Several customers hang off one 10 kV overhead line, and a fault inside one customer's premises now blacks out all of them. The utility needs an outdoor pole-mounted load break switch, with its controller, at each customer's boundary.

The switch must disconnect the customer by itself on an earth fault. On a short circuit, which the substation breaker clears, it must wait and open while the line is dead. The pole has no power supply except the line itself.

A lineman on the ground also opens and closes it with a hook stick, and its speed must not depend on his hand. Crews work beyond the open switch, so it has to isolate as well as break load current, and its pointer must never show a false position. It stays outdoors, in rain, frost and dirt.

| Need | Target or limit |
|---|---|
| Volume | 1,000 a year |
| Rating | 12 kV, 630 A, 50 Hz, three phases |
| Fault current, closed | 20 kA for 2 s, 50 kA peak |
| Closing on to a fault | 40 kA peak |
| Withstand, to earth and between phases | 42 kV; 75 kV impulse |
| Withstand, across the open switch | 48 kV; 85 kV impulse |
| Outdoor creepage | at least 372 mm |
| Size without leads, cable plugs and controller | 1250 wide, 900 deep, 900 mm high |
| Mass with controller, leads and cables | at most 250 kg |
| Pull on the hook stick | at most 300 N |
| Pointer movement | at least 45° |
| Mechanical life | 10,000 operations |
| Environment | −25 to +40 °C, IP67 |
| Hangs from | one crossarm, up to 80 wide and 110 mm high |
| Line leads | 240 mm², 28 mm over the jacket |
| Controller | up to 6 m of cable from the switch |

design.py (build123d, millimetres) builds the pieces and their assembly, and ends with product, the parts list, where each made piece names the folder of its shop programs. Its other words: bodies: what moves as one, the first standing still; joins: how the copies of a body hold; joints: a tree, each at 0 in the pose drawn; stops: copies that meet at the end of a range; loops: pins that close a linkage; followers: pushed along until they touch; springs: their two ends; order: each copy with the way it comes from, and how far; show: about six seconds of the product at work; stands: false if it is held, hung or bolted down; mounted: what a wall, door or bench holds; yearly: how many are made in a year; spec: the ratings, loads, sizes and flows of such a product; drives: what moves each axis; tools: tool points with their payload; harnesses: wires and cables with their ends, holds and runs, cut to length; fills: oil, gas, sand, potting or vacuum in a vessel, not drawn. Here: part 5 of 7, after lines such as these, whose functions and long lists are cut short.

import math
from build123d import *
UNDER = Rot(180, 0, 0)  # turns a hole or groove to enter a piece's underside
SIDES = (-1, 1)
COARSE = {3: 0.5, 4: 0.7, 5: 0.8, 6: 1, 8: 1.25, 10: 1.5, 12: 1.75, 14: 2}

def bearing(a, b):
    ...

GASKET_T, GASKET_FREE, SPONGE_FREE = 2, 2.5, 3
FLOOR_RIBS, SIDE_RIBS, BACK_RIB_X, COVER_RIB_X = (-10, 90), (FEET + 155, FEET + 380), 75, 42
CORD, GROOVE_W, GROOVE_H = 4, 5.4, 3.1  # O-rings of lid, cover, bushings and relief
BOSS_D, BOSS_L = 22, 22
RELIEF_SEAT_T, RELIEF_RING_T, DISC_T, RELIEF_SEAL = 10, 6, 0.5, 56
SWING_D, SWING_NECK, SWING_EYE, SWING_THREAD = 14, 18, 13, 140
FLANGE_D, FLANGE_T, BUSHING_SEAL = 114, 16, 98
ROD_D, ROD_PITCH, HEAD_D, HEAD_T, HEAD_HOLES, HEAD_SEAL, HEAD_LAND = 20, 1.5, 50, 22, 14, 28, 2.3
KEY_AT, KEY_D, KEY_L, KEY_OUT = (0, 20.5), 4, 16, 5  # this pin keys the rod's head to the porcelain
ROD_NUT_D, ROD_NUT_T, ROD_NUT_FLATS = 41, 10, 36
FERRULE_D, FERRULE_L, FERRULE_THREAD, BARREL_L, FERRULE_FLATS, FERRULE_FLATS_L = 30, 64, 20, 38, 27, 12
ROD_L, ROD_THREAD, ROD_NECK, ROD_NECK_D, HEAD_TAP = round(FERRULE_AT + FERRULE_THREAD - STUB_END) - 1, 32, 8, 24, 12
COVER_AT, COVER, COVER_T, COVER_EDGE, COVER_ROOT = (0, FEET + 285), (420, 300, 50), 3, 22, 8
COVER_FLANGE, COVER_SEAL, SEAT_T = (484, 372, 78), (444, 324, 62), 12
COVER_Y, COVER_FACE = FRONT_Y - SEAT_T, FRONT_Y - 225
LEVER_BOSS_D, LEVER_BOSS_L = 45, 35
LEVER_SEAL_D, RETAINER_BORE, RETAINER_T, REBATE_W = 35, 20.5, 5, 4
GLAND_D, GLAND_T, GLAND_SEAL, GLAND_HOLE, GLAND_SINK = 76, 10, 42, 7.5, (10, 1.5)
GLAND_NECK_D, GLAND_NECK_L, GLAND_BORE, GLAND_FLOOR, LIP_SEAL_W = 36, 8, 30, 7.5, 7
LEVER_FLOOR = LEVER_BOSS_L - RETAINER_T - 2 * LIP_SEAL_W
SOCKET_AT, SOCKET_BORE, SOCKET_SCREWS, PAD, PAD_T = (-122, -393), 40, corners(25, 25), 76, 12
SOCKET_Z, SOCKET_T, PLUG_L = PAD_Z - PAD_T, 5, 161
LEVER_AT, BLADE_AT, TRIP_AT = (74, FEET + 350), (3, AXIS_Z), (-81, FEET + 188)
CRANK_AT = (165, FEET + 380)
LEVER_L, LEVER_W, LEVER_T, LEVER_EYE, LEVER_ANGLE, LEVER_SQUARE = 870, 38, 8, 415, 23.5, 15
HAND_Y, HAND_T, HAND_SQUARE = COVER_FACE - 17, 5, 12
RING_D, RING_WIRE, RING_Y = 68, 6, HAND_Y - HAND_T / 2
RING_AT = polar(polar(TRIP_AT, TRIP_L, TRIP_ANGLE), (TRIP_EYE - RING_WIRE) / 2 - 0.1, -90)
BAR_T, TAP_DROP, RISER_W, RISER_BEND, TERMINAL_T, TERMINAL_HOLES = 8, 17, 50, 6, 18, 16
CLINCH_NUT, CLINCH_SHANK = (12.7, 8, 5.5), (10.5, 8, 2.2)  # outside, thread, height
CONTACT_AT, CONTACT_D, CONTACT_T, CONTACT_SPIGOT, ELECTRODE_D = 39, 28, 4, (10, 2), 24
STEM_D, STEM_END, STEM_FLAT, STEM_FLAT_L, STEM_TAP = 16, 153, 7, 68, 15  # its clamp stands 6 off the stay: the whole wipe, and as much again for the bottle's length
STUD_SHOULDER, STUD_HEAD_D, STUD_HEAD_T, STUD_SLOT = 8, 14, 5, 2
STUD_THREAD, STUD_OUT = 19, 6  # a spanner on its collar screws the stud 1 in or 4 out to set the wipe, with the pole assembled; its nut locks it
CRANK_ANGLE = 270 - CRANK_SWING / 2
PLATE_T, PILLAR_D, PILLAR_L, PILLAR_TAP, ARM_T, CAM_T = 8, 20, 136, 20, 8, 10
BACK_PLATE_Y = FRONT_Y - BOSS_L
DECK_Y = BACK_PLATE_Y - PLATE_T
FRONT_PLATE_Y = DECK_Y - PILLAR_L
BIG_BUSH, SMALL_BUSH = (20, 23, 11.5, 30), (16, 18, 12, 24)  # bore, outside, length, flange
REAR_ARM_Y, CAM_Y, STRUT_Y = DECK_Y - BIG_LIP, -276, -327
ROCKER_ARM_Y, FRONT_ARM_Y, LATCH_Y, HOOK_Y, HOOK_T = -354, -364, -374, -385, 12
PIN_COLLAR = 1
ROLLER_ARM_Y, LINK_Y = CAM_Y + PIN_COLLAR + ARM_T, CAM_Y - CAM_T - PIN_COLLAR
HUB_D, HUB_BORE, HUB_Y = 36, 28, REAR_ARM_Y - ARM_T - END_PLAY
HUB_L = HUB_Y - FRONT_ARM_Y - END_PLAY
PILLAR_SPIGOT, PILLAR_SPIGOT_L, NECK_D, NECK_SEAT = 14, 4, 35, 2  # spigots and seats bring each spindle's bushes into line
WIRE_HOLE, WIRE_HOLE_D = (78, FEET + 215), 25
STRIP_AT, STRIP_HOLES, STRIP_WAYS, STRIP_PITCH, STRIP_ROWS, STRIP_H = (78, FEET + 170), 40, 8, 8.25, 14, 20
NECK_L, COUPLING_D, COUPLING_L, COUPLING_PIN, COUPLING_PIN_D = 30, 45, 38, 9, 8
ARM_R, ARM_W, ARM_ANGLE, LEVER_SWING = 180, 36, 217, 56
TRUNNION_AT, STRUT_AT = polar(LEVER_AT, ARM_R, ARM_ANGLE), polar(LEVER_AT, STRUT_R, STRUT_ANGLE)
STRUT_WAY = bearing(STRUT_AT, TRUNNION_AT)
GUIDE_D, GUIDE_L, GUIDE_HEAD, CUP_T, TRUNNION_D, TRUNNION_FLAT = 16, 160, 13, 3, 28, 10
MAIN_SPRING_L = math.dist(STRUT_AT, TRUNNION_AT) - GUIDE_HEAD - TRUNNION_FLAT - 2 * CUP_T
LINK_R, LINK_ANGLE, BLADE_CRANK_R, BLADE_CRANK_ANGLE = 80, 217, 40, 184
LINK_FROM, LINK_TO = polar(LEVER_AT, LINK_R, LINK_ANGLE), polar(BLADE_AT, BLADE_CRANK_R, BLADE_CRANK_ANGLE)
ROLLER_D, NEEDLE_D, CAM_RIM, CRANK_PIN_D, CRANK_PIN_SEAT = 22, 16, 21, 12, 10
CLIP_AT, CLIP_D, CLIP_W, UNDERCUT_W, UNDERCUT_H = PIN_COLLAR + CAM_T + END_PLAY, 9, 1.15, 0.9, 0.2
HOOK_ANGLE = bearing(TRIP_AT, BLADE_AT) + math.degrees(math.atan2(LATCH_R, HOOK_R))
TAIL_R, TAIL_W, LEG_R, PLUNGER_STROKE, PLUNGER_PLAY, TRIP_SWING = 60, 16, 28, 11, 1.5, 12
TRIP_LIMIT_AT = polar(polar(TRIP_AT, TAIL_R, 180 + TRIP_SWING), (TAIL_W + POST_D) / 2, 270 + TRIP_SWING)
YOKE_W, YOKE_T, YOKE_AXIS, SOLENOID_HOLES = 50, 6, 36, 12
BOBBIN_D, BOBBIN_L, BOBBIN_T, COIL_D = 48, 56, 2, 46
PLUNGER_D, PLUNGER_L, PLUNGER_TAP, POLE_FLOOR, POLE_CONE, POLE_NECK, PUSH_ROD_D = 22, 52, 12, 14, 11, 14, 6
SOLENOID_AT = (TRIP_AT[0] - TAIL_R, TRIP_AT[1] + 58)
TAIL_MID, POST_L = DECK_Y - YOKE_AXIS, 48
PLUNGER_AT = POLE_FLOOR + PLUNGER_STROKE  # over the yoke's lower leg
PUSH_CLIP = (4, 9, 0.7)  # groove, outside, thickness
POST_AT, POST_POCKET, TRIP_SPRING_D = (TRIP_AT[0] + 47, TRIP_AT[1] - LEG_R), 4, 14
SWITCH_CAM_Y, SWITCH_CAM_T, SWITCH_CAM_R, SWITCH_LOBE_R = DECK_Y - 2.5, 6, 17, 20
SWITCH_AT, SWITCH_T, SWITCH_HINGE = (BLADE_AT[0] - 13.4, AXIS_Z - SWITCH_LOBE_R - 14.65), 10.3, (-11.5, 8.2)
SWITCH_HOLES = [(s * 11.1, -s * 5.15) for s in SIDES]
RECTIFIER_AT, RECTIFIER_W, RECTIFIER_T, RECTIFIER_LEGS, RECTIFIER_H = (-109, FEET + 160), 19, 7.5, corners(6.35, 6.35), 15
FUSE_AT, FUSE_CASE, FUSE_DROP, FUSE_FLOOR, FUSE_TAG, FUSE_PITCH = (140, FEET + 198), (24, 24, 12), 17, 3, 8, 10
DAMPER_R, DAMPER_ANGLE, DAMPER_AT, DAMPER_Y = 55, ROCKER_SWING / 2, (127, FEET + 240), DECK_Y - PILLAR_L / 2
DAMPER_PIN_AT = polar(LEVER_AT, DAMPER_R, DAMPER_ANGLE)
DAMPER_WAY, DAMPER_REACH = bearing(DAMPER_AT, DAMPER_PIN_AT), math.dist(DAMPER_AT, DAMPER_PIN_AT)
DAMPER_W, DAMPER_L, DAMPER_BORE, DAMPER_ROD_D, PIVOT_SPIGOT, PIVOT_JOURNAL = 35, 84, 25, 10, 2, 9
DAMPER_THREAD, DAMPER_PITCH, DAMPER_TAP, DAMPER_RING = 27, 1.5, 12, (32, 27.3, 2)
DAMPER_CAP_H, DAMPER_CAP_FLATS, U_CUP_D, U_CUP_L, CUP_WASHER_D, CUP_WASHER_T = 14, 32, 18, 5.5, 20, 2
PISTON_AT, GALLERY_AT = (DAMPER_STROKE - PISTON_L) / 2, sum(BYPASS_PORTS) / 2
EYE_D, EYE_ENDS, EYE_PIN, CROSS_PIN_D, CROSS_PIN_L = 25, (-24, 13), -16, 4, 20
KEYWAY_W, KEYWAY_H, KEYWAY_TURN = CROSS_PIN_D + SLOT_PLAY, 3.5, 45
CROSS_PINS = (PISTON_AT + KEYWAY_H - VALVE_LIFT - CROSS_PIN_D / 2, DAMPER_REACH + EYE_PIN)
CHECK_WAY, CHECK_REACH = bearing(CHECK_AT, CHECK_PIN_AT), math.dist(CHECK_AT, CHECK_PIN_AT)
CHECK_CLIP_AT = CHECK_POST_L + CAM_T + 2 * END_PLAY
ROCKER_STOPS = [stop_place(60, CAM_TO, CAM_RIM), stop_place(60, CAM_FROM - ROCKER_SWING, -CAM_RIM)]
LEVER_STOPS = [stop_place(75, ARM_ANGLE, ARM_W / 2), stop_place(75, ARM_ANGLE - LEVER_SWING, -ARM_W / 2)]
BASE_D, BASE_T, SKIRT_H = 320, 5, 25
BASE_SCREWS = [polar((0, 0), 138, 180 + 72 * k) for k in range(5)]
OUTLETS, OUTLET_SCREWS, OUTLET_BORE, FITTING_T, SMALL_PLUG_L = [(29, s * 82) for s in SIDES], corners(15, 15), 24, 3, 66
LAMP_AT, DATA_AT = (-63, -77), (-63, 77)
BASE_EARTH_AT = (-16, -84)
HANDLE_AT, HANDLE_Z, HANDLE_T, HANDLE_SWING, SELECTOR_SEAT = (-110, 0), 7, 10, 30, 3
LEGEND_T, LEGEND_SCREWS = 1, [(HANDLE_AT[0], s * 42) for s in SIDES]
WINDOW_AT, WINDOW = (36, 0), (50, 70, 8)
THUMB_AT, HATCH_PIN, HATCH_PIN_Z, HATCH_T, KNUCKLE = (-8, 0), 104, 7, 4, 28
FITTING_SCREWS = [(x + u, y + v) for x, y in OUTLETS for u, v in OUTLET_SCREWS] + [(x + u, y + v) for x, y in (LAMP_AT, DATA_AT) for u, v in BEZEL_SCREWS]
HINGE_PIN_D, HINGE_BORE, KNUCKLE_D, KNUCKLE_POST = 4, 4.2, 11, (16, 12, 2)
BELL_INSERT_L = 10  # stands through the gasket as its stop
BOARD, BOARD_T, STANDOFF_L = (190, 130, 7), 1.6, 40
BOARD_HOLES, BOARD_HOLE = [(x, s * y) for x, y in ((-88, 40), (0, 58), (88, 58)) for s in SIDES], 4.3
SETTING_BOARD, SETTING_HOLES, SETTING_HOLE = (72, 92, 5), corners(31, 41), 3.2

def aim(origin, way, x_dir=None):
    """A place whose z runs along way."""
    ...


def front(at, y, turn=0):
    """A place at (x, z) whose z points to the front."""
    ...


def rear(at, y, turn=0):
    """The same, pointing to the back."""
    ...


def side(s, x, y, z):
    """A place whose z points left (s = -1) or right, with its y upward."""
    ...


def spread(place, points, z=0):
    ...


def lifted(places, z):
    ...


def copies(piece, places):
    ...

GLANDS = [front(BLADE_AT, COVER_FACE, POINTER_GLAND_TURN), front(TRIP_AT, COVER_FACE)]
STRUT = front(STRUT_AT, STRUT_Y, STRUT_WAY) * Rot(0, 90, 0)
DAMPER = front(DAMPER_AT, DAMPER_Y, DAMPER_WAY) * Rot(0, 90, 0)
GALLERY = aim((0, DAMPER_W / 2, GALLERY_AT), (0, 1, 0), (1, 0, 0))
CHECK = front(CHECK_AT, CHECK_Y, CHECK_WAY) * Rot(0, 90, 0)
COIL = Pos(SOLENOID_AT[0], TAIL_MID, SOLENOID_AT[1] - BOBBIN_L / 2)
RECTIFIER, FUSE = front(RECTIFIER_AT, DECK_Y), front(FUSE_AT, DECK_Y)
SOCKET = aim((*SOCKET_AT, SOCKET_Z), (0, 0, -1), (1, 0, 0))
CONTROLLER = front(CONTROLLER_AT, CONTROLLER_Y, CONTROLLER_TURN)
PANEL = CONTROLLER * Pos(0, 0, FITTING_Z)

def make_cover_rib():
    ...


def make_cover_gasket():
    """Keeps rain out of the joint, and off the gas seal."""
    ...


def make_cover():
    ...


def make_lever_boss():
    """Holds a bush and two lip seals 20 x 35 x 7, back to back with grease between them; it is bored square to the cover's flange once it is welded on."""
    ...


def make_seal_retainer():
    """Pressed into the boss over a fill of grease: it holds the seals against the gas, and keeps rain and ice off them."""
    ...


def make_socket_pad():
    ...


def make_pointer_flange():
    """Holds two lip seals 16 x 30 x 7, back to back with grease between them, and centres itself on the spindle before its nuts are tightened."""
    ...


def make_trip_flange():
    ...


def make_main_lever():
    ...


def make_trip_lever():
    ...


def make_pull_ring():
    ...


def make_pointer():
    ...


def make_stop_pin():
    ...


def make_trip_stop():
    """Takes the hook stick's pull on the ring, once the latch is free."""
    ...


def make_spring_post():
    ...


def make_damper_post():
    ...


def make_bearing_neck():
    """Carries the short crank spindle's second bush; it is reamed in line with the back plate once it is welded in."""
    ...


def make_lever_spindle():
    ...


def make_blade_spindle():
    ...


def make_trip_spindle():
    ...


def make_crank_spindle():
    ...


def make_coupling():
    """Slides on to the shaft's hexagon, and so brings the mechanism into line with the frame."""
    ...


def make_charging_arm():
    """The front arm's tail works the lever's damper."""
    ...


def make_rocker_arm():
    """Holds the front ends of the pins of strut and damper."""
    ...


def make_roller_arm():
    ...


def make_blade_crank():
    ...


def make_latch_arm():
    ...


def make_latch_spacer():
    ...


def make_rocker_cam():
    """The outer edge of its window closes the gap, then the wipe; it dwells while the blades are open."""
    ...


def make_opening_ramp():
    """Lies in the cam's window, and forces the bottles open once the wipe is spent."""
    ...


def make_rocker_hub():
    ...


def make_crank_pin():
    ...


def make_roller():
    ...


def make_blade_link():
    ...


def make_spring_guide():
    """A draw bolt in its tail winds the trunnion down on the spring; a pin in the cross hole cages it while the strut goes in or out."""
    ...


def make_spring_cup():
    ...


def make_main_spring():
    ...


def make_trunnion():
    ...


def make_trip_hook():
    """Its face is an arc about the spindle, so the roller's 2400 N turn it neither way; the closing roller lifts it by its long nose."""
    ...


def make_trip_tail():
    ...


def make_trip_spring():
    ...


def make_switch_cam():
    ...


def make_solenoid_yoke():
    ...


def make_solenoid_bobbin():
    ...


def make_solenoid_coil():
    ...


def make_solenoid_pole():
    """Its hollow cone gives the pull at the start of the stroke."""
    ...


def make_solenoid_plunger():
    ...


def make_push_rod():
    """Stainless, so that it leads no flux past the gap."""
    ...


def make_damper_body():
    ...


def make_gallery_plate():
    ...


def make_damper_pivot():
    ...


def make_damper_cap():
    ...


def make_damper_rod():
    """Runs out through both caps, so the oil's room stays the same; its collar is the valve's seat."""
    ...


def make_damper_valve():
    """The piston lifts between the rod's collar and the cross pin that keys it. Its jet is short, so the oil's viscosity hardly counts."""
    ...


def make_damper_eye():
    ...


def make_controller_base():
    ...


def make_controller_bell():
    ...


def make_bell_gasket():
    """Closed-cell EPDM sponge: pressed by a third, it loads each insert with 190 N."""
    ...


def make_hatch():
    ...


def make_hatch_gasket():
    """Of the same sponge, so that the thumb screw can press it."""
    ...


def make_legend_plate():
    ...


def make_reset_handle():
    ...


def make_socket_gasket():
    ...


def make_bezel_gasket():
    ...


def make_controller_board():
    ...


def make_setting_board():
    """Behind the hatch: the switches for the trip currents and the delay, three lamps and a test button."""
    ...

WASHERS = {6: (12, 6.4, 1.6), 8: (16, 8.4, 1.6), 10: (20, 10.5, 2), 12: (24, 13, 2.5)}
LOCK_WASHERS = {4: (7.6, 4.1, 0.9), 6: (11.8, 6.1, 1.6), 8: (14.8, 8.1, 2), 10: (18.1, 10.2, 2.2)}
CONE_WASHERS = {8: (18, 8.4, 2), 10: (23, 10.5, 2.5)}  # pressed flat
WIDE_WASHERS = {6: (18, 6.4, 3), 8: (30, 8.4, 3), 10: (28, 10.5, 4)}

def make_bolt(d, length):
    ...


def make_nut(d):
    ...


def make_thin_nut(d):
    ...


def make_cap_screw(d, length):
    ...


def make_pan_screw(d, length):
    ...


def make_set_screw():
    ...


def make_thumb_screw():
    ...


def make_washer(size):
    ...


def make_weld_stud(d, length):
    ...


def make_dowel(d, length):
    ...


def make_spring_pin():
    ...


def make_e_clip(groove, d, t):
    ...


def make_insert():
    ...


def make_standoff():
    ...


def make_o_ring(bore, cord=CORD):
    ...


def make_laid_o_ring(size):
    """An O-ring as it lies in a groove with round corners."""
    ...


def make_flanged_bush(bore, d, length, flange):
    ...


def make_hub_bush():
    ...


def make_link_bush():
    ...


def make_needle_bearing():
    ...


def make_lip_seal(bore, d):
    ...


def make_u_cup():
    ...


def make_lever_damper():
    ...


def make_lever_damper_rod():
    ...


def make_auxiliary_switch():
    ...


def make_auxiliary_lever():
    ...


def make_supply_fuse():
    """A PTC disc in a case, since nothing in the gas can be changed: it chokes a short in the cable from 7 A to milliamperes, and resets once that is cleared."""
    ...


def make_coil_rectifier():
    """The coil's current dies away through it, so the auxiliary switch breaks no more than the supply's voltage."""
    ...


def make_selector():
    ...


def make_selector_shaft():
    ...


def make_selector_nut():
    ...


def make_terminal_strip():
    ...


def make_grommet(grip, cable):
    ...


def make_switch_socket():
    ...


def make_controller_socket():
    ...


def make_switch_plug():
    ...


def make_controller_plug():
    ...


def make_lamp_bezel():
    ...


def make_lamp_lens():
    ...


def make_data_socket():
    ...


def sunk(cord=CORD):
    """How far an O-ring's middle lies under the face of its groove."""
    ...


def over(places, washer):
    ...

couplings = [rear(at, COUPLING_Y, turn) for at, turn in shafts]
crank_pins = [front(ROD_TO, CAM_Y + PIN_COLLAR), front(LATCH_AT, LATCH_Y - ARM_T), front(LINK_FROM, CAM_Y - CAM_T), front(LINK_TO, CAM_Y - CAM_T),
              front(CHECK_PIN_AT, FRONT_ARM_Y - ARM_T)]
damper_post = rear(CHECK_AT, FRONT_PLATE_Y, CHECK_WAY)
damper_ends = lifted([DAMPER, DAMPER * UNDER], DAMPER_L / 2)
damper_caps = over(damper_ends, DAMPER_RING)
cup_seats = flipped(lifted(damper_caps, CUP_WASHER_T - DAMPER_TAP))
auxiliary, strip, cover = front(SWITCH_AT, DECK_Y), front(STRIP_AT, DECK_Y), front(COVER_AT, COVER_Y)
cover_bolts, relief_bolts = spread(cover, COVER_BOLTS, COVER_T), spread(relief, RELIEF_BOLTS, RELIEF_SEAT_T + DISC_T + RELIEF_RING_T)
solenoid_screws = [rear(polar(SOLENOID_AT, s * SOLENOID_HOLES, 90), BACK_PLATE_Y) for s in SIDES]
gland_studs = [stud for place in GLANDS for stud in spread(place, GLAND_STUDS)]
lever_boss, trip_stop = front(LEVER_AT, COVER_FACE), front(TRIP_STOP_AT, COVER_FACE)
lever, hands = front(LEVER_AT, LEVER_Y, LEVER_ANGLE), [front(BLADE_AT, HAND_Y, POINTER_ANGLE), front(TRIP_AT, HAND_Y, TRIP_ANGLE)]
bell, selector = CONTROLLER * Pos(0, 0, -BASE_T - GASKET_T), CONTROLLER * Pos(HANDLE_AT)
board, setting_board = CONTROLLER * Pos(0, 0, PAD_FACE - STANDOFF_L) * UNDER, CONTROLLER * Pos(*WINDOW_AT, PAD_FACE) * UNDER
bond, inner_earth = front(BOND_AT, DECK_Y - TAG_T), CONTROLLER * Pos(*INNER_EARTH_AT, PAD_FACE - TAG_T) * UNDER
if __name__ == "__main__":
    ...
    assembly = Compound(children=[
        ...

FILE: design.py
        rear(CRANK_AT, BACK_PLATE_Y - NECK_SEAT) * make_bearing_neck(),  # Bearing neck-1
        *copies(make_stop_pin(), [front(at, DECK_Y) for at in ROCKER_STOPS] + [rear(at, FRONT_PLATE_Y) for at in LEVER_STOPS]),  # Stop pin
        front(POST_AT, DECK_Y) * make_spring_post(),  # Spring post-1
        front(TRIP_LIMIT_AT, DECK_Y) * make_trip_stop(),  # Trip stop-1
        *copies(make_flanged_bush(*BIG_BUSH), [front(at, DECK_Y) for at in (LEVER_AT, BLADE_AT, CRANK_AT)]),  # Spindle bush
        *copies(make_flanged_bush(*BIG_BUSH), [rear(CRANK_AT, BACK_PLATE_Y + NECK_L), rear(LEVER_AT, FRONT_PLATE_Y), rear(BLADE_AT, FRONT_PLATE_Y), rear(LEVER_AT, COVER_FACE)]),  # Spindle bush
        *copies(make_flanged_bush(*SMALL_BUSH), [front(TRIP_AT, DECK_Y), rear(TRIP_AT, FRONT_PLATE_Y)]),  # Trip bush
        front(LEVER_AT, DECK_Y) * make_lever_spindle(),  # Lever spindle-1

        *copies(make_charging_arm(), [front(LEVER_AT, y, ARM_ANGLE) for y in (REAR_ARM_Y, FRONT_ARM_Y)]),  # Charging arm
        damper_post * make_damper_post(),  # Damper post-1
        CHECK * make_lever_damper(),  # Lever damper-1
        CHECK * Pos(0, 0, CHECK_REACH) * UNDER * make_lever_damper_rod(),  # Lever damper rod-1
        front(TRUNNION_AT, STRUT_Y, STRUT_WAY) * make_trunnion(),  # Trunnion-1
        STRUT * make_spring_guide(),  # Spring guide-1
        STRUT * Pos(0, 0, GUIDE_HEAD) * make_spring_cup(),  # Spring cup-1
        STRUT * Pos(0, 0, GUIDE_HEAD + 2 * CUP_T + MAIN_SPRING_L) * UNDER * make_spring_cup(),  # Spring cup-2
        STRUT * Pos(0, 0, GUIDE_HEAD + CUP_T) * make_main_spring(),  # Main spring-1
        *copies(make_dowel(CRANK_PIN_D, 90), [front(at, CAM_Y + 3) for at in (STRUT_AT, DAMPER_PIN_AT)]),  # Strut pin
        front(LEVER_AT, HUB_Y) * make_rocker_hub(),  # Rocker hub-1
        *copies(make_hub_bush(), [front(LEVER_AT, HUB_Y), rear(LEVER_AT, HUB_Y - HUB_L)]),  # Hub bush
        front(LEVER_AT, CAM_Y) * make_rocker_cam(),  # Rocker cam-1
        front(LEVER_AT, CAM_Y) * make_opening_ramp(),  # Opening ramp-1
        front(LEVER_AT, ROCKER_ARM_Y) * make_rocker_arm(),  # Rocker arm-1
        *copies(make_flanged_bush(*SMALL_BUSH), [front(DAMPER_AT, DECK_Y), rear(DAMPER_AT, FRONT_PLATE_Y)]),  # Damper bush
        DAMPER * make_damper_body(),  # Damper body-1
        DAMPER * GALLERY * make_gallery_plate(),  # Gallery plate-1
        *copies(make_damper_pivot(), [DAMPER * side(s, s * DAMPER_W / 2, 0, 0) for s in SIDES]),  # Damper pivot
        *copies(make_washer(DAMPER_RING), damper_ends),  # Damper ring
        *copies(make_damper_cap(), damper_caps),  # Damper cap
        *copies(make_u_cup(), lifted(cup_seats, -U_CUP_L)),  # Damper seal
        *copies(make_washer(WASHERS[10]), cup_seats),  # Damper washer
        DAMPER * make_damper_rod(),  # Damper rod-1
        DAMPER * Location((0, 0, PISTON_AT), -KEYWAY_TURN) * make_damper_valve(),  # Damper valve-1
        DAMPER * Pos(0, 0, DAMPER_REACH) * make_damper_eye(),  # Damper eye-1
        DAMPER * aim((-CROSS_PIN_L / 2, 0, CROSS_PINS[0]), (1, 0, 0)) * make_dowel(CROSS_PIN_D, CROSS_PIN_L),  # Damper pin-1
        DAMPER * aim((0, -CROSS_PIN_L / 2, CROSS_PINS[1]), (0, 1, 0)) * make_dowel(CROSS_PIN_D, CROSS_PIN_L),  # Eye pin-1
        front(LINK_FROM, LINK_Y, bearing(LINK_FROM, LINK_TO)) * make_blade_link(),  # Blade link-1
        *copies(make_link_bush(), [front(at, LINK_Y) for at in (LINK_FROM, LINK_TO)]),  # Link bush
        front(BLADE_AT, DECK_Y) * make_blade_spindle(),  # Blade spindle-1
        front(BLADE_AT, CAM_Y - CAM_T + ARM_T, BLADE_CRANK_ANGLE) * make_blade_crank(),  # Blade crank-1
        front(BLADE_AT, LATCH_Y, HOOK_ANGLE + 90) * make_latch_arm(),  # Latch arm-1
        front(BLADE_AT, LATCH_Y - ARM_T) * make_latch_spacer(),  # Latch spacer-1
        front(BLADE_AT, SWITCH_CAM_Y) * make_switch_cam(),  # Switch cam-1
        front(CRANK_AT, DECK_Y, CRANK_ANGLE) * make_crank_spindle(),  # Crank spindle-1
        front(CRANK_AT, ROLLER_ARM_Y, CRANK_ANGLE) * make_roller_arm(),  # Roller arm-1
        *copies(make_coupling(), couplings),  # Coupling
        *copies(make_spring_pin(), [place * side(1, 20, 0, COUPLING_PIN) for place in couplings]),  # Coupling pin
        *copies(make_crank_pin(), crank_pins),  # Crank pin
        *copies(make_e_clip(9, 18.5, 1.1), lifted(crank_pins, CLIP_AT) + lifted([damper_post], CHECK_CLIP_AT)),  # Crank clip
        *copies(make_roller(), lifted(crank_pins[:2], PIN_COLLAR)),  # Roller
        *copies(make_needle_bearing(), lifted(crank_pins[:2], PIN_COLLAR)),  # Needle bearing
        front(TRIP_AT, DECK_Y) * make_trip_spindle(),  # Trip spindle-1
        front(TRIP_AT, HOOK_Y, HOOK_ANGLE) * make_trip_hook(),  # Trip hook-1
        front(TRIP_AT, TAIL_MID + ARM_T / 2) * make_trip_tail(),  # Trip tail-1
        side(1, TRIP_AT[0] + TAIL_W / 2, TAIL_MID, POST_AT[1]) * make_trip_spring(),  # Trip spring-1
        front(SOLENOID_AT, DECK_Y) * make_solenoid_yoke(),  # Solenoid yoke-1
        COIL * make_solenoid_bobbin(),  # Solenoid bobbin-1
        COIL * Pos(0, 0, BOBBIN_T) * make_solenoid_coil(),  # Solenoid coil-1
        COIL * make_solenoid_pole(),  # Solenoid pole-1
        COIL * Pos(0, 0, -YOKE_T) * UNDER * make_thin_nut(12),  # Solenoid nut-1
        COIL * Pos(0, 0, PLUNGER_AT) * make_solenoid_plunger(),  # Solenoid plunger-1
        COIL * Pos(0, 0, PLUNGER_AT) * make_push_rod(),  # Push rod-1
        COIL * Pos(0, 0, -POLE_NECK - PLUNGER_PLAY) * UNDER * make_e_clip(*PUSH_CLIP),  # Push rod clip-1
        *copies(make_washer(LOCK_WASHERS[4]), solenoid_screws),  # Solenoid lock washer
        *copies(make_cap_screw(4, 16), over(solenoid_screws, LOCK_WASHERS[4])),  # Solenoid screw
        auxiliary * make_auxiliary_switch(),  # Auxiliary switch-1
        auxiliary * Location((*SWITCH_HINGE, SWITCH_T / 2), 1) * make_auxiliary_lever(),  # Auxiliary lever-1
        *copies(make_pan_screw(3, 16), spread(auxiliary, SWITCH_HOLES, SWITCH_T)),  # Auxiliary screw
        RECTIFIER * make_coil_rectifier(),  # Coil rectifier-1
        RECTIFIER * Pos(0, 0, RECTIFIER_T) * make_pan_screw(3, 12),  # Rectifier screw-1
        FUSE * make_supply_fuse(),  # Supply fuse-1
        FUSE * Pos(0, 0, FUSE_FLOOR) * make_pan_screw(3, 8),  # Fuse screw-1
        rear(WIRE_HOLE, DECK_Y) * make_grommet(PLATE_T, 16),  # Plate grommet-1
        bond * make_washer(LOCK_WASHERS[4]),  # Bonding washer-1
        bond * Pos(0, 0, LOCK_WASHERS[4][2]) * make_pan_screw(4, 8),  # Bonding screw-1
        strip * make_terminal_strip(),  # Terminal strip-1
        *copies(make_pan_screw(4, 16), spread(strip, [(s * STRIP_HOLES, 0) for s in SIDES], 8)),  # Strip screw

        cover * make_cover(),  # Cover-1
        *copies(make_cover_rib(), [rear((s * COVER_RIB_X, COVER_AT[1]), COVER_FACE + COVER_T, 90) for s in SIDES]),  # Cover rib
        cover * Pos(0, 0, -sunk()) * make_laid_o_ring(COVER_SEAL),  # Cover seal-1
        cover * Pos(0, 0, -GASKET_T) * make_cover_gasket(),  # Cover gasket-1
        *copies(make_washer(WASHERS[8]), cover_bolts),  # Cover washer
        *copies(make_washer(LOCK_WASHERS[8]), over(cover_bolts, WASHERS[8])),  # Cover lock washer
        *copies(make_bolt(8, 16), over(over(cover_bolts, WASHERS[8]), LOCK_WASHERS[8])),  # Cover bolt
        lever_boss * make_lever_boss(),  # Lever boss-1
        *copies(make_lip_seal(BIG_BUSH[0], LEVER_SEAL_D), [lever_boss * Pos(0, 0, LEVER_FLOOR + LIP_SEAL_W) * turn for turn in (UNDER, Location())]),  # Lever seal
        lever_boss * Pos(0, 0, LEVER_BOSS_L - RETAINER_T) * make_seal_retainer(),  # Seal retainer-1
        GLANDS[0] * make_pointer_flange(),  # Pointer flange-1
        GLANDS[1] * make_trip_flange(),  # Trip flange-1
        *copies(make_lip_seal(SMALL_BUSH[0], GLAND_BORE), [place * turn for turn in (Location(), UNDER) for place in lifted(GLANDS, GLAND_FLOOR - LIP_SEAL_W)]),  # Spindle seal
        *copies(make_o_ring(GLAND_SEAL, 3), lifted(GLANDS, sunk(3))),  # Flange seal
        *copies(make_weld_stud(6, 16), gland_studs),  # Flange stud
        *copies(make_nut(6), lifted(gland_studs, GLAND_T)),  # Flange nut
        lever * make_main_lever(),  # Main lever-1
        lever * Pos(0, 0, LEVER_T) * make_washer(WIDE_WASHERS[8]),  # Lever washer-1
        lever * Pos(0, 0, LEVER_T + WIDE_WASHERS[8][2]) * make_washer(LOCK_WASHERS[8]),  # Lever lock washer-1
        lever * Pos(0, 0, LEVER_T + WIDE_WASHERS[8][2] + LOCK_WASHERS[8][2]) * make_bolt(8, 16),  # Lever bolt-1
        hands[0] * make_pointer(),  # Pointer-1
        hands[1] * make_trip_lever(),  # Trip lever-1
        *copies(make_washer(WIDE_WASHERS[6]), lifted(hands, HAND_T)),  # Spindle washer
        *copies(make_washer(LOCK_WASHERS[6]), over(lifted(hands, HAND_T), WIDE_WASHERS[6])),  # Spindle lock washer
        *copies(make_bolt(6, 12), over(over(lifted(hands, HAND_T), WIDE_WASHERS[6]), LOCK_WASHERS[6])),  # Spindle bolt
        side(1, RING_AT[0], RING_Y, RING_AT[1] - RING_D / 2) * make_pull_ring(),  # Pull ring-1
        trip_stop * Pos(0, 0, BOSS_L) * make_washer(WASHERS[10]),  # Stop washer-1
        trip_stop * Pos(0, 0, BOSS_L + WASHERS[10][2]) * make_bolt(10, 16),  # Stop bolt-1
        SOCKET * Pos(0, 0, -PAD_T) * make_socket_pad(),  # Socket pad-1
        SOCKET * Pos(0, 0, -sunk(3)) * make_o_ring(SOCKET_BORE + 6, 3),  # Socket seal-1
        SOCKET * make_switch_socket(),  # Switch socket-1
        *copies(make_cap_screw(5, 16), spread(SOCKET, SOCKET_SCREWS, SOCKET_T)),  # Socket screw
        SOCKET * make_switch_plug(),  # Switch plug-1

        CONTROLLER * make_controller_base(),  # Controller base-1
        bell * UNDER * make_controller_bell(),  # Controller bell-1
        CONTROLLER * Pos(0, 0, -BASE_T) * UNDER * make_bell_gasket(),  # Bell gasket-1
        *copies(make_insert(), spread(bell, BASE_SCREWS, GASKET_T)),  # Bell insert
        *copies(make_pan_screw(5, 16), spread(CONTROLLER, BASE_SCREWS)),  # Bell screw
        board * make_controller_board(),  # Controller board-1
        *copies(make_standoff(), spread(board, BOARD_HOLES, -STANDOFF_L)),  # Standoff
        *copies(make_pan_screw(4, 8), spread(board, BOARD_HOLES, BOARD_T)),  # Board screw
        setting_board * Pos(0, 0, BOARD_T) * UNDER * make_setting_board(),  # Setting board-1
        *copies(make_pan_screw(3, 8), spread(setting_board, SETTING_HOLES, BOARD_T)),  # Setting screw
        inner_earth * make_washer(LOCK_WASHERS[4]),  # Inner earth washer-1
        inner_earth * Pos(0, 0, LOCK_WASHERS[4][2]) * make_pan_screw(4, 8),  # Inner earth screw-1
        *copies(make_socket_gasket(), spread(CONTROLLER, OUTLETS)),  # Socket gasket
        *copies(make_bezel_gasket(), spread(CONTROLLER, [LAMP_AT, DATA_AT])),  # Bezel gasket
        *copies(make_controller_socket(), spread(PANEL, OUTLETS)),  # Controller socket
        PANEL * Pos(OUTLETS[0]) * make_controller_plug(),  # Controller plug-1
        PANEL * Pos(OUTLETS[1]) * make_controller_plug(),  # Shorting plug-1
        PANEL * Pos(LAMP_AT) * make_lamp_bezel(),  # Lamp bezel-1
        PANEL * Pos(*LAMP_AT, FITTING_T) * make_lamp_lens(),  # Lamp lens-1
        PANEL * Pos(DATA_AT) * make_data_socket(),  # Data socket-1
        *copies(make_pan_screw(3, 10), spread(PANEL, FITTING_SCREWS, FITTING_T)),  # Fitting screw
        CONTROLLER * Pos(BASE_EARTH_AT) * make_washer(WASHERS[6]),  # Controller earth washer-1
        CONTROLLER * Pos(*BASE_EARTH_AT, WASHERS[6][2]) * make_washer(LOCK_WASHERS[6]),  # Controller lock washer-1
        CONTROLLER * Pos(*BASE_EARTH_AT, WASHERS[6][2] + LOCK_WASHERS[6][2]) * make_bolt(6, 10),  # Controller earth bolt-1
        CONTROLLER * make_legend_plate(),  # Legend plate-1
        *copies(make_pan_screw(3, 8), spread(CONTROLLER, LEGEND_SCREWS, LEGEND_T)),  # Legend screw
        selector * Pos(0, 0, -SELECTOR_SEAT) * make_selector(),  # Selector-1
        selector * Pos(0, 0, -SELECTOR_SEAT) * make_selector_shaft(),  # Selector shaft-1
        selector * Pos(0, 0, LEGEND_T) * make_selector_nut(),  # Selector nut-1
        selector * Pos(0, 0, HANDLE_Z) * make_reset_handle(),  # Reset handle-1
        selector * aim((0, 9.5, HANDLE_Z + HANDLE_T / 2), (0, 1, 0)) * make_set_screw(),  # Handle screw-1
        CONTROLLER * Pos(WINDOW_AT) * make_hatch_gasket(),  # Hatch gasket-1
        CONTROLLER * Pos(0, 0, GASKET_T) * make_hatch(),  # Hatch-1
        CONTROLLER * aim((HATCH_PIN, -25, HATCH_PIN_Z), (0, 1, 0)) * make_dowel(HINGE_PIN_D, 50),  # Hatch pin-1
        CONTROLLER * Pos(*THUMB_AT, GASKET_T + HATCH_T) * make_thumb_screw(),  # Thumb screw-1
    ])


# The product

STAINLESS, MILD, SHEET, TURNING, CASE = "stainless steel 304", "mild steel S235", "steel DC01", "free-cutting steel 11SMnPb30", "case-hardening steel 16MnCr5"
STRONG, SPRING, COPPER, CAST, LAMINATE, EPDM = "structural steel S355", "spring steel", "copper ETP", "aluminium A356", "G10 laminate", "rubber EPDM"
TEMPERED, BOLT_STEEL = "alloy steel 42CrMo4", "bolt steel 23MnB4"  # the first is bought at 30 HRC
CORE_STRIP, WINDING, RESIN, ALUMINIUM, KOVAR = "grain-oriented electrical steel", "copper winding", "cast epoxy", "aluminium 5052-H32", "nickel alloy Kovar"
BLUE, GREEN, WHITE, GREY = "#35668a paint", "#17a04a paint", "#dfe0ee paint", "#6f747b paint"
GALVANISED, ZINC, BLACKENED, SILVER, RUBBER = "galvanised steel", "zinc steel", "blackened steel", "silver", "black rubber"
OLIVE, BROWN, BARE, NICKEL = "#b9c07a plastic", "#8a3a26 plastic", "stainless steel", "nickel plated"
LINED = {"material": "mild steel strip with sintered bronze and PTFE lining", "finish": "tin-plated steel"}
ABOVE, BELOW, LEFT, RIGHT, AHEAD, BEHIND = [0, 0, 1], [0, 0, -1], [-1, 0, 0], [1, 0, 0], [0, -1, 0], [0, 1, 0]
AUXILIARY_UNIT = "auxiliary changeover microswitch with roller arm, 10 A 250 V"
SELECTOR_UNIT = "sealed three-way selector switch with detent, M10 bush, 250 V 0.15 A"
LAMP_UNIT = "flange-mounted LED fault lamp 12 V 0.5 W, IP67"
CHECK_UNIT = "double-acting hydraulic damper 28/10, stroke 50, eyes 12, 3000 N at 0.25 m/s"


def thread(male, d, start, end, pitch=None, at=(0, 0)):
    return {"male": male, "d": d, "pitch": pitch or COARSE[d], "from": [*at, start], "to": [*at, end]}


def made(count, material, finish, **more):
    return count, {"material": material, "finish": finish, **more}


def bought(count, name, **more):
    return count, {"bought": name, **more}


def unit(count, name, material, finish, grams, **more):
    return bought(count, name, material=material, finish=finish, grams=grams, **more)


def lock_washers(count, d):
    outside, bore, t = LOCK_WASHERS[d]
    return unit(count, f"spring lock washer M{d}, DIN 127 B, {bore} x {outside} x {t}", SPRING, ZINC, {4: 0.2, 6: 0.8, 8: 1.6, 10: 2.5}[d])


def cone_washers(count, d):
    outside, bore, t = CONE_WASHERS[d]
    return unit(count, f"conical spring washer M{d}, DIN 6796, {bore} x {outside} x {t}", SPRING, ZINC, {8: 3.1, 10: 6.5}[d])


def studs(count, d, length, grams):
    return unit(count, f"weld stud M{d} x {length}, ISO 13918, stainless A2", STAINLESS, BARE, grams, threads=[thread(True, d, 2, length)])


PIECES = {
    "Tank floor": made(1, STAINLESS, BLUE),
    "Tank shell": made(1, STAINLESS, BLUE),
    "Tank end": made(1, STAINLESS, BLUE),
    "Rim ring": made(1, STAINLESS, BLUE),
    "Rim band": made(2, STAINLESS, BLUE),
    "Side rib": made(2, STAINLESS, BLUE),
    "Wall rib": made(8, STAINLESS, BARE),
    "Foot": made(4, STAINLESS, BLUE),
    "Collar": made(6, STAINLESS, BLUE),
    "Faced boss": made(22, STAINLESS, BLUE),
    "Weld boss": made(15, STAINLESS, BLUE),
    "Frame boss": made(2, STAINLESS, BARE),
    "Rear frame boss": made(2, STAINLESS, BARE),
    "Earth boss": made(2, STAINLESS, BARE),
    "Port boss": made(3, STAINLESS, BLUE),
    "Guard lug": made(8, STAINLESS, BLUE),
    "Cover seat": made(1, STAINLESS, BLUE),
    "Earth washer": bought(1, "ISO7089 M12", finish="brass"),
    "Earth bolt": bought(1, "ISO4017 M12x16", finish="brass"),
    "Fill valve": unit(1, "self-sealing SF6 filling valve M12 with bonded seal and cap", "brass", "#e4dcc4 plastic", 150, threads=[thread(True, 12, 0, -14)]),
    "Density gauge": unit(1, "temperature-compensated SF6 density gauge 63, red below 0.2 bar, pointer 6 wide, M12 union with bonded seal", STAINLESS, BARE, 350, threads=[thread(True, 12, 0, -14)]),
    "Relief seat": made(1, STAINLESS, BLUE),
    "Relief seal": bought(1, f"ORING {RELIEF_SEAL}x{CORD}"),
    "Bursting disc": unit(1, "scored bursting disc DN50, 0.9 bar, with vacuum support", "stainless steel 316", BARE, 30),
    "Relief ring": made(1, STAINLESS, BLUE),
    "Relief lock washer": lock_washers(6, 6),
    "Relief bolt": bought(6, "ISO4017 M6x16"),
    "Tie bridge": made(5, STAINLESS, BARE),
    "Wall grommet": unit(1, "EPDM grommet, hole 25, bore 8, panel 4", EPDM, RUBBER, 6),
    "Desiccant bag": unit(1, "molecular sieve bag, 120 g", "fabric", "white fabric", 120),
    "Desiccant cage": made(1, STAINLESS, BARE),
    "Cage stud": studs(2, 6, 12, 2.4),
    "Cage washer": bought(2, "ISO7089 M6"),
    "Cage nut": bought(2, "ISO4032 M6"),
    "Lid seal": unit(1, "EPDM O-ring 530 x 4, laid in its groove", EPDM, RUBBER, 24),
    "Rain gasket": made(1, EPDM, RUBBER),
    "Lid": made(1, STAINLESS, BLUE),
    "Lid rib": made(2, STAINLESS, BARE),
    "Lifting bracket": made(2, MILD, GALVANISED),
    "Lid stud": studs(12, 10, 30, 17),
    "Lid washer": bought(12, "ISO7089 M10"),
    "Lid lock washer": lock_washers(12, 10),
    "Lid nut": bought(12, "ISO4032 M10"),

    "Hanger channel": made(1, MILD, GALVANISED),
    "Hanger front plate": made(1, MILD, GALVANISED),
    "Hanger rear plate": made(1, MILD, GALVANISED),
    "Hanger washer": bought(4, "ISO7089 M10"),
    "Hanger lock washer": lock_washers(4, 10),
    "Hanger bolt": bought(4, "ISO4017 M10x25"),
    "Nameplate": made(1, ALUMINIUM, "aluminium"),
    "Nameplate rivet": bought(4, "RIVET 3x7"),
    "Clevis cheek": made(4, MILD, GALVANISED),
    "Swing bolt": made(4, MILD, GALVANISED),
    "Swing nut": unit(4, "flange nut M14, smooth, class 8, zinc plated, DIN 6923", "steel", ZINC, 35, threads=[thread(False, SWING_D, 0, SWING_D)]),
    "Hanger pin": unit(2, "clevis pin ISO2341 B 12 x 40, 3.2 mm cross hole, zinc-plated", "free-cutting steel", ZINC, 45),
    "Pin washer": bought(2, "ISO7089 M12"),
    "Split pin": unit(2, "opened split pin ISO1234 3.2 x 20, in 12 mm pin, zinc-plated steel", "mild steel", ZINC, 1.4, set=True),  # its legs are bent apart once it is in
    "Hook bolt": made(2, BOLT_STEEL, ZINC),
    "Hook collar": made(2, MILD, ZINC),
    "Hook nut": bought(4, "ISO4032 M12"),
    "Clamp plate": made(2, MILD, GALVANISED),
    "Guard rail": made(2, STRONG, GALVANISED),
    "Guard strut": made(4, STRONG, GALVANISED),
    "Guard washer": bought(8, "ISO7089 M10"),
    "Guard lock washer": lock_washers(8, 10),
    "Guard bolt": bought(8, "ISO4017 M10x25"),

    "Bushing": made(6, "porcelain", "white porcelain"),
    "Bushing seal": bought(6, f"ORING {BUSHING_SEAL}x{CORD}"),
    "Clamp cushion": made(6, EPDM, RUBBER),
    "Bushing clamp": made(6, CAST, BLUE),
    "Clamp screw": bought(18, "ISO4762 M10x35", finish=BARE),
    "Bushing rod": made(6, COPPER, SILVER, threads=[thread(True, ROD_D, ROD_L - ROD_THREAD, ROD_L, ROD_PITCH)]),
    "Rod seal": bought(6, f"ORING {HEAD_SEAL}x3"),
    "Key pin": bought(6, f"ISO2338 {KEY_D}x{KEY_L}"),
    "Rod cushion": made(6, "vulcanised fibre", BROWN),
    "Rod washer": made(6, STAINLESS, BARE),
    "Disc spring": unit(12, "Belleville spring washer 40 x 20.4 x 2.25, EN 16983 A, free 3.15 high, pressed to 2.55, 5800 N", "spring steel 51CrV4", BLACKENED, 16.4),
    "Rod nut": made(6, COPPER, SILVER, threads=[thread(False, ROD_D, 0, ROD_NUT_T, ROD_PITCH)]),
    "Lead ferrule": made(6, COPPER, SILVER, threads=[thread(False, ROD_D, 0, FERRULE_THREAD, ROD_PITCH)]),
    "Boot": made(6, EPDM, RUBBER),

    "Phase core": made(3, CORE_STRIP, "steel"),
    "Phase winding": made(3, WINDING, "copper"),
    "Phase casting": made(3, RESIN, BROWN),
    "Zero core": made(1, "nickel-iron strip", "steel"),
    "Zero winding": made(1, WINDING, "copper"),
    "Zero casting": made(1, RESIN, BROWN),
    "Winding terminal": made(9, "brass C360", "brass"),
    "Winding screw": bought(9, "ISO7045 M4x8"),
    "Wall washer": bought(10, "ISO7089 M10"),
    "Wall bolt": bought(10, "ISO4017 M10x25"),
    "Supply core": made(2, CORE_STRIP, "steel"),
    "Core band": unit(1, "stainless strapping band 19 x 0.5 with its seal", STAINLESS, BARE, 43, flexible=True),
    "Supply former": made(1, "insulation winding", "#c8a46a paper"),
    "Supply secondary": made(1, WINDING, "copper"),
    "Supply screen": made(1, WINDING, "copper"),
    "Supply barrier": made(1, "insulation winding", "#c8a46a paper"),
    "Supply primary": made(1, WINDING, "copper"),
    "Supply casting": made(1, RESIN, BROWN),
    "Supply lead": made(5, COPPER, "copper"),
    "Supply terminal": made(4, "brass C360", "brass"),
    "Supply screw": bought(4, "ISO7045 M5x8"),
    "Floor stud": studs(4, 8, 25, 8),
    "Floor washer": bought(4, "ISO7089 M8"),
    "Floor nut": bought(4, "ISO4032 M8"),
    "Tag washer": cone_washers(2, 8),
    "Tag bolt": bought(2, "ISO4017 M8x16"),

    "Frame cheek": made(2, LAMINATE, OLIVE),
    "Phase barrier": made(2, LAMINATE, OLIVE),
    "Bottle beam": made(1, LAMINATE, OLIVE),
    "Hinge rail": made(1, LAMINATE, OLIVE),
    "Tie rail": made(1, LAMINATE, OLIVE),
    "Stay rail": made(1, LAMINATE, OLIVE),
    "Frame spacer": made(2, STAINLESS, BARE),
    "Frame washer": unit(4, "heavy washer DIN6340 M10, 28 x 4, hardened zinc steel", "steel", ZINC, 17),
    "Front frame bolt": bought(2, "ISO4017 M10x30"),
    "Rear frame bolt": bought(2, "ISO4017 M10x45"),
    "Insulating shaft": made(1, "pultruded GRP", OLIVE),
    "Crank shaft": made(1, "steel C45", ZINC),
    "Shaft sleeve": made(2, "filament-wound GRP", OLIVE),
    "Shaft journal": made(4, "PA6", "white plastic"),

    "Fixed electrode": made(3, "copper OFHC", "copper"),
    "Fixed cap": made(3, KOVAR, NICKEL),
    "Ceramic": made(3, "ceramic Al2O3", "white ceramic"),
    "Vapour shield": made(3, STAINLESS, BARE),
    "Contact": made(6, "copper-chromium contact", "copper"),
    "Moving stem": made(3, "copper OFHC", "copper", threads=[thread(False, 8, STEM_END - CONTACT_AT - CONTACT_T, STEM_END - CONTACT_AT - CONTACT_T - 14)]),
    "Bellows shield": made(3, STAINLESS, BARE),
    "Bellows": made(3, "stainless steel 316L", BARE),
    "End cap": made(3, KOVAR, NICKEL),
    "Stem guide": made(3, "PA6", "white plastic"),
    "Bottle stay": made(3, LAMINATE, OLIVE),
    "Stay washer": bought(6, "ISO7089 M8"),
    "Stay bolt": bought(6, "ISO4017 M8x25"),
    "Bottle washer": cone_washers(3, 10),
    "Bottle screw": bought(3, "ISO4762 M10x55"),

    "Riser": unit(3, "laminated flexible copper link 50 x 8, 80 foils, press-welded silvered ends, 1000 A", "copper", "copper", 380, threads=[thread(False, 5, 0, BAR_T, at=(0, -TAP_DROP))]),
    "Riser nut": unit(6, "self-clinching nut M8, 12.7 x 5.5, for a 10.5 hole, hardened steel", "steel", ZINC, 4, threads=[thread(False, 8, -CLINCH_SHANK[2], CLINCH_NUT[2])]),
    "Bottle terminal": made(3, COPPER, SILVER),
    "Pad washer": cone_washers(6, 8),
    "Pad bolt": bought(6, "ISO4017 M8x70"),
    "Tap screw": bought(2, "ISO7045 M5x8"),
    "Jaw foot": made(3, COPPER, SILVER),
    "Jaw": made(3, COPPER, SILVER),
    "Terminal washer": cone_washers(12, 8),
    "Riser bolt": bought(6, "ISO4017 M8x20"),
    "Terminal screw": bought(6, "ISO4017 M8x20"),
    "Stem clamp": made(3, COPPER, SILVER),
    "Stem screw": bought(3, "ISO4762 M6x30"),
    "Foil link": unit(3, "laminated flexible copper link 40 x 6, 60 foils, press-welded ends, 700 A", "copper", "copper", 380),
    "Link washer": cone_washers(6, 8),
    "Link bolt": bought(6, "ISO4017 M8x20"),
    "Hinge foot": made(3, COPPER, SILVER),
    "Hinge plate": made(3, COPPER, SILVER),
    "Hinge washer": cone_washers(6, 8),
    "Hinge bolt": bought(6, "ISO4017 M8x55"),
    "Rail washer": bought(6, "ISO7089 M8"),
    "Rail nut": bought(6, "ISO4032 M8"),
    "Blade": made(6, COPPER, SILVER),
    "Blade spacer": made(6, "PA6", "white plastic"),
    "Blade spring": made(6, SPRING, BLACKENED),
    "Blade washer": bought(6, "ISO7089 M6"),
    "Blade bolt": bought(6, "ISO4017 M6x45"),
    "Blade nut": bought(6, "ISO7040 M6"),
    "Stud nut": bought(3, "ISO4035 M8"),
    "Drive stud": made(3, "steel C45", ZINC, threads=[thread(True, 8, STUD_SHOULDER, -STUD_THREAD)]),
    "Stud collar": made(3, "steel C45", ZINC),
    "Contact spring": made(3, SPRING, BLACKENED),
    "Spring seat": made(3, TURNING, ZINC),

    "Insulating rod": made(3, LAMINATE, OLIVE),
    "Pole crank": made(3, "BMC", BROWN),
    "Rod pin": made(6, "steel C45", BLACKENED),
    "Rod clip": bought(6, "DIN6799 6"),

    "Back plate": made(1, STRONG, ZINC),
    "Front plate": made(1, STRONG, ZINC),
    "Pillar": made(3, TURNING, ZINC),
    "Plate flat washer": bought(10, "ISO7089 M10"),
    "Plate washer": lock_washers(10, 10),
    "Plate bolt": bought(10, "ISO4017 M10x25"),
    "Bearing neck": made(1, MILD, ZINC),
    "Stop pin": made(4, STRONG, ZINC),
    "Spring post": made(1, STRONG, ZINC),
    "Trip stop": made(1, STRONG, ZINC),
    "Spindle bush": bought(7, "flanged composite bush 20 x 23 x 11.5, flange 30", grams=12, **LINED),
    "Trip bush": bought(2, "flanged composite bush 16 x 18 x 12, flange 24", grams=6.3, **LINED),
    "Lever spindle": made(1, TEMPERED, NICKEL),
    "Charging arm": made(2, STRONG, NICKEL),
    "Damper post": made(1, STRONG, ZINC),
    "Lever damper": unit(1, CHECK_UNIT, "steel", "black paint", 230),
    "Lever damper rod": unit(1, CHECK_UNIT, "steel", "chrome", 80),
    "Trunnion": made(1, "steel C45", BLACKENED),
    "Spring guide": made(1, "steel C45", BLACKENED),
    "Spring cup": made(2, TURNING, ZINC),
    "Main spring": made(1, SPRING, BLACKENED),
    "Strut pin": unit(2, "hardened dowel pin 12 m6 x 90, steel, ISO 8734", "bearing steel 100Cr6", "steel", 79),
    "Rocker hub": made(1, STRONG, BLACKENED),
    "Hub bush": bought(2, "wrapped composite bush 25 x 28 x 20", grams=18.7, **LINED),
    "Rocker cam": made(1, CASE, BLACKENED),
    "Opening ramp": made(1, CASE, BLACKENED),
    "Rocker arm": made(1, STRONG, BLACKENED),
    "Damper bush": bought(2, "flanged composite bush 16 x 18 x 12, flange 24", grams=6.3, **LINED),
    "Damper body": made(1, STRONG, BLACKENED),
    "Gallery plate": made(1, STRONG, BLACKENED),
    "Damper pivot": made(2, STRONG, BLACKENED),
    "Damper ring": unit(2, "flat sealing ring DIN 7603 27 x 32 x 2, copper, for M27", "copper", "copper", 3.9),
    "Damper cap": made(2, "brass C360", "brass"),
    "Damper seal": unit(2, "hydraulic rod seal 10 x 18 x 5, polyurethane u-cup, 400 bar", "rubber PU", "blue rubber", 0.84),
    "Damper washer": bought(2, "ISO7089 M10"),
    "Damper rod": made(1, "steel C45", "chrome"),
    "Damper valve": made(1, "brass C360", "brass"),
    "Damper eye": made(1, "steel C45", BLACKENED),
    "Damper pin": unit(1, "hardened dowel pin 4 m6 x 20, steel, ISO 8734", "bearing steel 100Cr6", "steel", 2),
    "Eye pin": unit(1, "hardened dowel pin 4 m6 x 20, steel, ISO 8734", "bearing steel 100Cr6", "steel", 2),
    "Blade link": made(1, STRONG, ZINC),
    "Link bush": bought(2, "wrapped composite bush 12 x 14 x 10", grams=3, **LINED),
    "Blade spindle": made(1, TEMPERED, NICKEL),
    "Blade crank": made(1, STRONG, NICKEL),
    "Latch arm": made(1, TEMPERED, ZINC),
    "Latch spacer": made(1, TURNING, ZINC),
    "Switch cam": made(1, MILD, NICKEL),
    "Crank spindle": made(1, TEMPERED, NICKEL),
    "Roller arm": made(1, STRONG, NICKEL),
    "Coupling": made(2, STRONG, ZINC),
    "Coupling pin": unit(2, "slotted spring pin ISO 8752 8 x 40, heavy duty, 42.76 kN", SPRING, BLACKENED, 9),
    "Crank pin": made(5, CASE, "steel", set=True),
    "Crank clip": bought(6, "DIN6799 9"),
    "Roller": made(2, CASE, "steel"),
    "Needle bearing": unit(2, "full-complement needle bearing 12 x 16 x 10", "bearing steel 100Cr6", "steel", 4.6),
    "Trip spindle": made(1, TEMPERED, NICKEL),
    "Trip hook": made(1, CASE, BLACKENED),
    "Trip tail": made(1, STRONG, NICKEL),
    "Trip spring": made(1, SPRING, BLACKENED),
    "Solenoid yoke": made(1, MILD, ZINC),
    "Solenoid bobbin": made(1, "filament-wound GRP", OLIVE),
    "Solenoid coil": made(1, WINDING, "copper"),
    "Solenoid pole": made(1, TURNING, ZINC),
    "Solenoid nut": bought(1, "ISO4035 M12"),
    "Solenoid plunger": made(1, TURNING, NICKEL),
    "Push rod": made(1, STAINLESS, BARE),
    "Push rod clip": bought(1, "DIN6799 4"),
    "Solenoid lock washer": lock_washers(2, 4),
    "Solenoid screw": bought(2, "ISO4762 M4x16"),
    "Auxiliary switch": unit(1, AUXILIARY_UNIT, "PBT-GF30", "black plastic", 6.1),
    "Auxiliary lever": unit(1, AUXILIARY_UNIT, STAINLESS, BARE, 0.84),
    "Auxiliary screw": bought(2, "ISO7045 M3x16"),
    "Coil rectifier": unit(1, "bridge rectifier KBPC1010, 10 A 1000 V, wire leads", "epoxy", "black plastic", 6),
    "Rectifier screw": bought(1, "ISO7045 M3x12"),
    "Supply fuse": unit(1, "resettable PTC fuse in a screw-down case, 265 V, 22 ohms, holds 0.2 A, breaks 8 A", "PBT-GF30", "black plastic", 12),
    "Fuse screw": bought(1, "ISO7045 M3x8"),
    "Plate grommet": unit(1, "EPDM grommet, hole 25, bore 16, panel 8", EPDM, RUBBER, 6),
    "Bonding washer": lock_washers(1, 4),
    "Bonding screw": bought(1, "ISO7045 M4x8"),
    "Terminal strip": unit(1, "front-entry spring terminal block, 8 ways at 8.25, 400 V 24 A", "PBT-GF30", "black plastic", 60),
    "Strip screw": bought(2, "ISO7045 M4x16"),

    "Cover": made(1, SHEET, BLUE),
    "Cover rib": made(2, MILD, BLUE),
    "Cover seal": unit(1, "EPDM O-ring 450 x 4, laid in its groove", EPDM, RUBBER, 21),
    "Cover gasket": made(1, EPDM, RUBBER),
    "Cover washer": bought(12, "ISO7089 M8"),
    "Cover lock washer": lock_washers(12, 8),
    "Cover bolt": bought(12, "ISO4017 M8x16"),
    "Lever boss": made(1, MILD, BLUE),
    "Lever seal": unit(2, "pressure rotary shaft seal 20 x 35 x 7, 10 bar, EPDM, stainless spring", EPDM, RUBBER, 10),
    "Seal retainer": made(1, "aluminium 6061-T6", "aluminium"),
    "Pointer flange": made(1, "aluminium 6061-T6", BLUE),
    "Trip flange": made(1, "aluminium 6061-T6", BLUE),
    "Spindle seal": unit(4, "pressure rotary shaft seal 16 x 30 x 7, 10 bar, EPDM, stainless spring", EPDM, RUBBER, 7.8),
    "Flange seal": bought(2, f"ORING {GLAND_SEAL}x3"),
    "Flange stud": studs(6, 6, 16, 3.1),
    "Flange nut": bought(6, "ISO4032 M6"),
    "Main lever": made(1, TEMPERED, BLUE),
    "Lever washer": unit(1, "thick wide washer M8, 30 x 3, zinc steel", "steel", ZINC, 15),
    "Lever lock washer": lock_washers(1, 8),
    "Lever bolt": bought(1, "ISO4017 M8x16"),
    "Pointer": made(1, MILD, WHITE),
    "Trip lever": made(1, TEMPERED, GREEN),
    "Spindle washer": unit(2, "thick wide washer M6, 18 x 3, zinc steel", "steel", ZINC, 5.2),
    "Spindle lock washer": lock_washers(2, 6),
    "Spindle bolt": bought(2, "ISO4017 M6x12"),
    "Pull ring": made(1, STRONG, GREEN),
    "Stop washer": bought(1, "ISO7089 M10"),
    "Stop bolt": bought(1, "ISO4017 M10x16"),
    "Socket pad": made(1, MILD, BLUE),
    "Socket seal": bought(1, f"ORING {SOCKET_BORE + 6}x3"),
    "Switch socket": unit(1, "gas-tight circular socket, 14 poles, 500 V 10 A, flange 64, poles 7 to 12 self-shorting", "aluminium", NICKEL, 160, threads=[thread(True, 45, 14, 36, 1.5)]),
    "Socket screw": bought(4, "ISO4762 M5x16", finish=BARE),
    "Switch plug": unit(1, "circular cable plug, 14 poles, 500 V 10 A, IP67, with long backshell", "aluminium", NICKEL, 320, threads=[thread(False, 45, 14, 36, 1.5)]),

    "Controller base": made(1, CAST, GREY),
    "Controller bell": made(1, "ASA", "#6f747b plastic"),
    "Bell gasket": made(1, "foam", RUBBER),
    "Bell insert": bought(5, f"INSERT M5x{BELL_INSERT_L}"),
    "Bell screw": bought(5, "ISO7045 M5x16"),
    "Controller board": made(1, "FR4", "green plastic"),
    "Standoff": unit(6, "brass board pillar M4 x 40, male and female", "brass", NICKEL, 14.4, threads=[thread(True, 4, 0, -8), thread(False, 4, STANDOFF_L, STANDOFF_L - 8)]),
    "Board screw": bought(6, "ISO7045 M4x8"),
    "Setting board": made(1, "FR4", "green plastic"),
    "Setting screw": bought(4, "ISO7045 M3x8"),
    "Inner earth washer": lock_washers(1, 4),
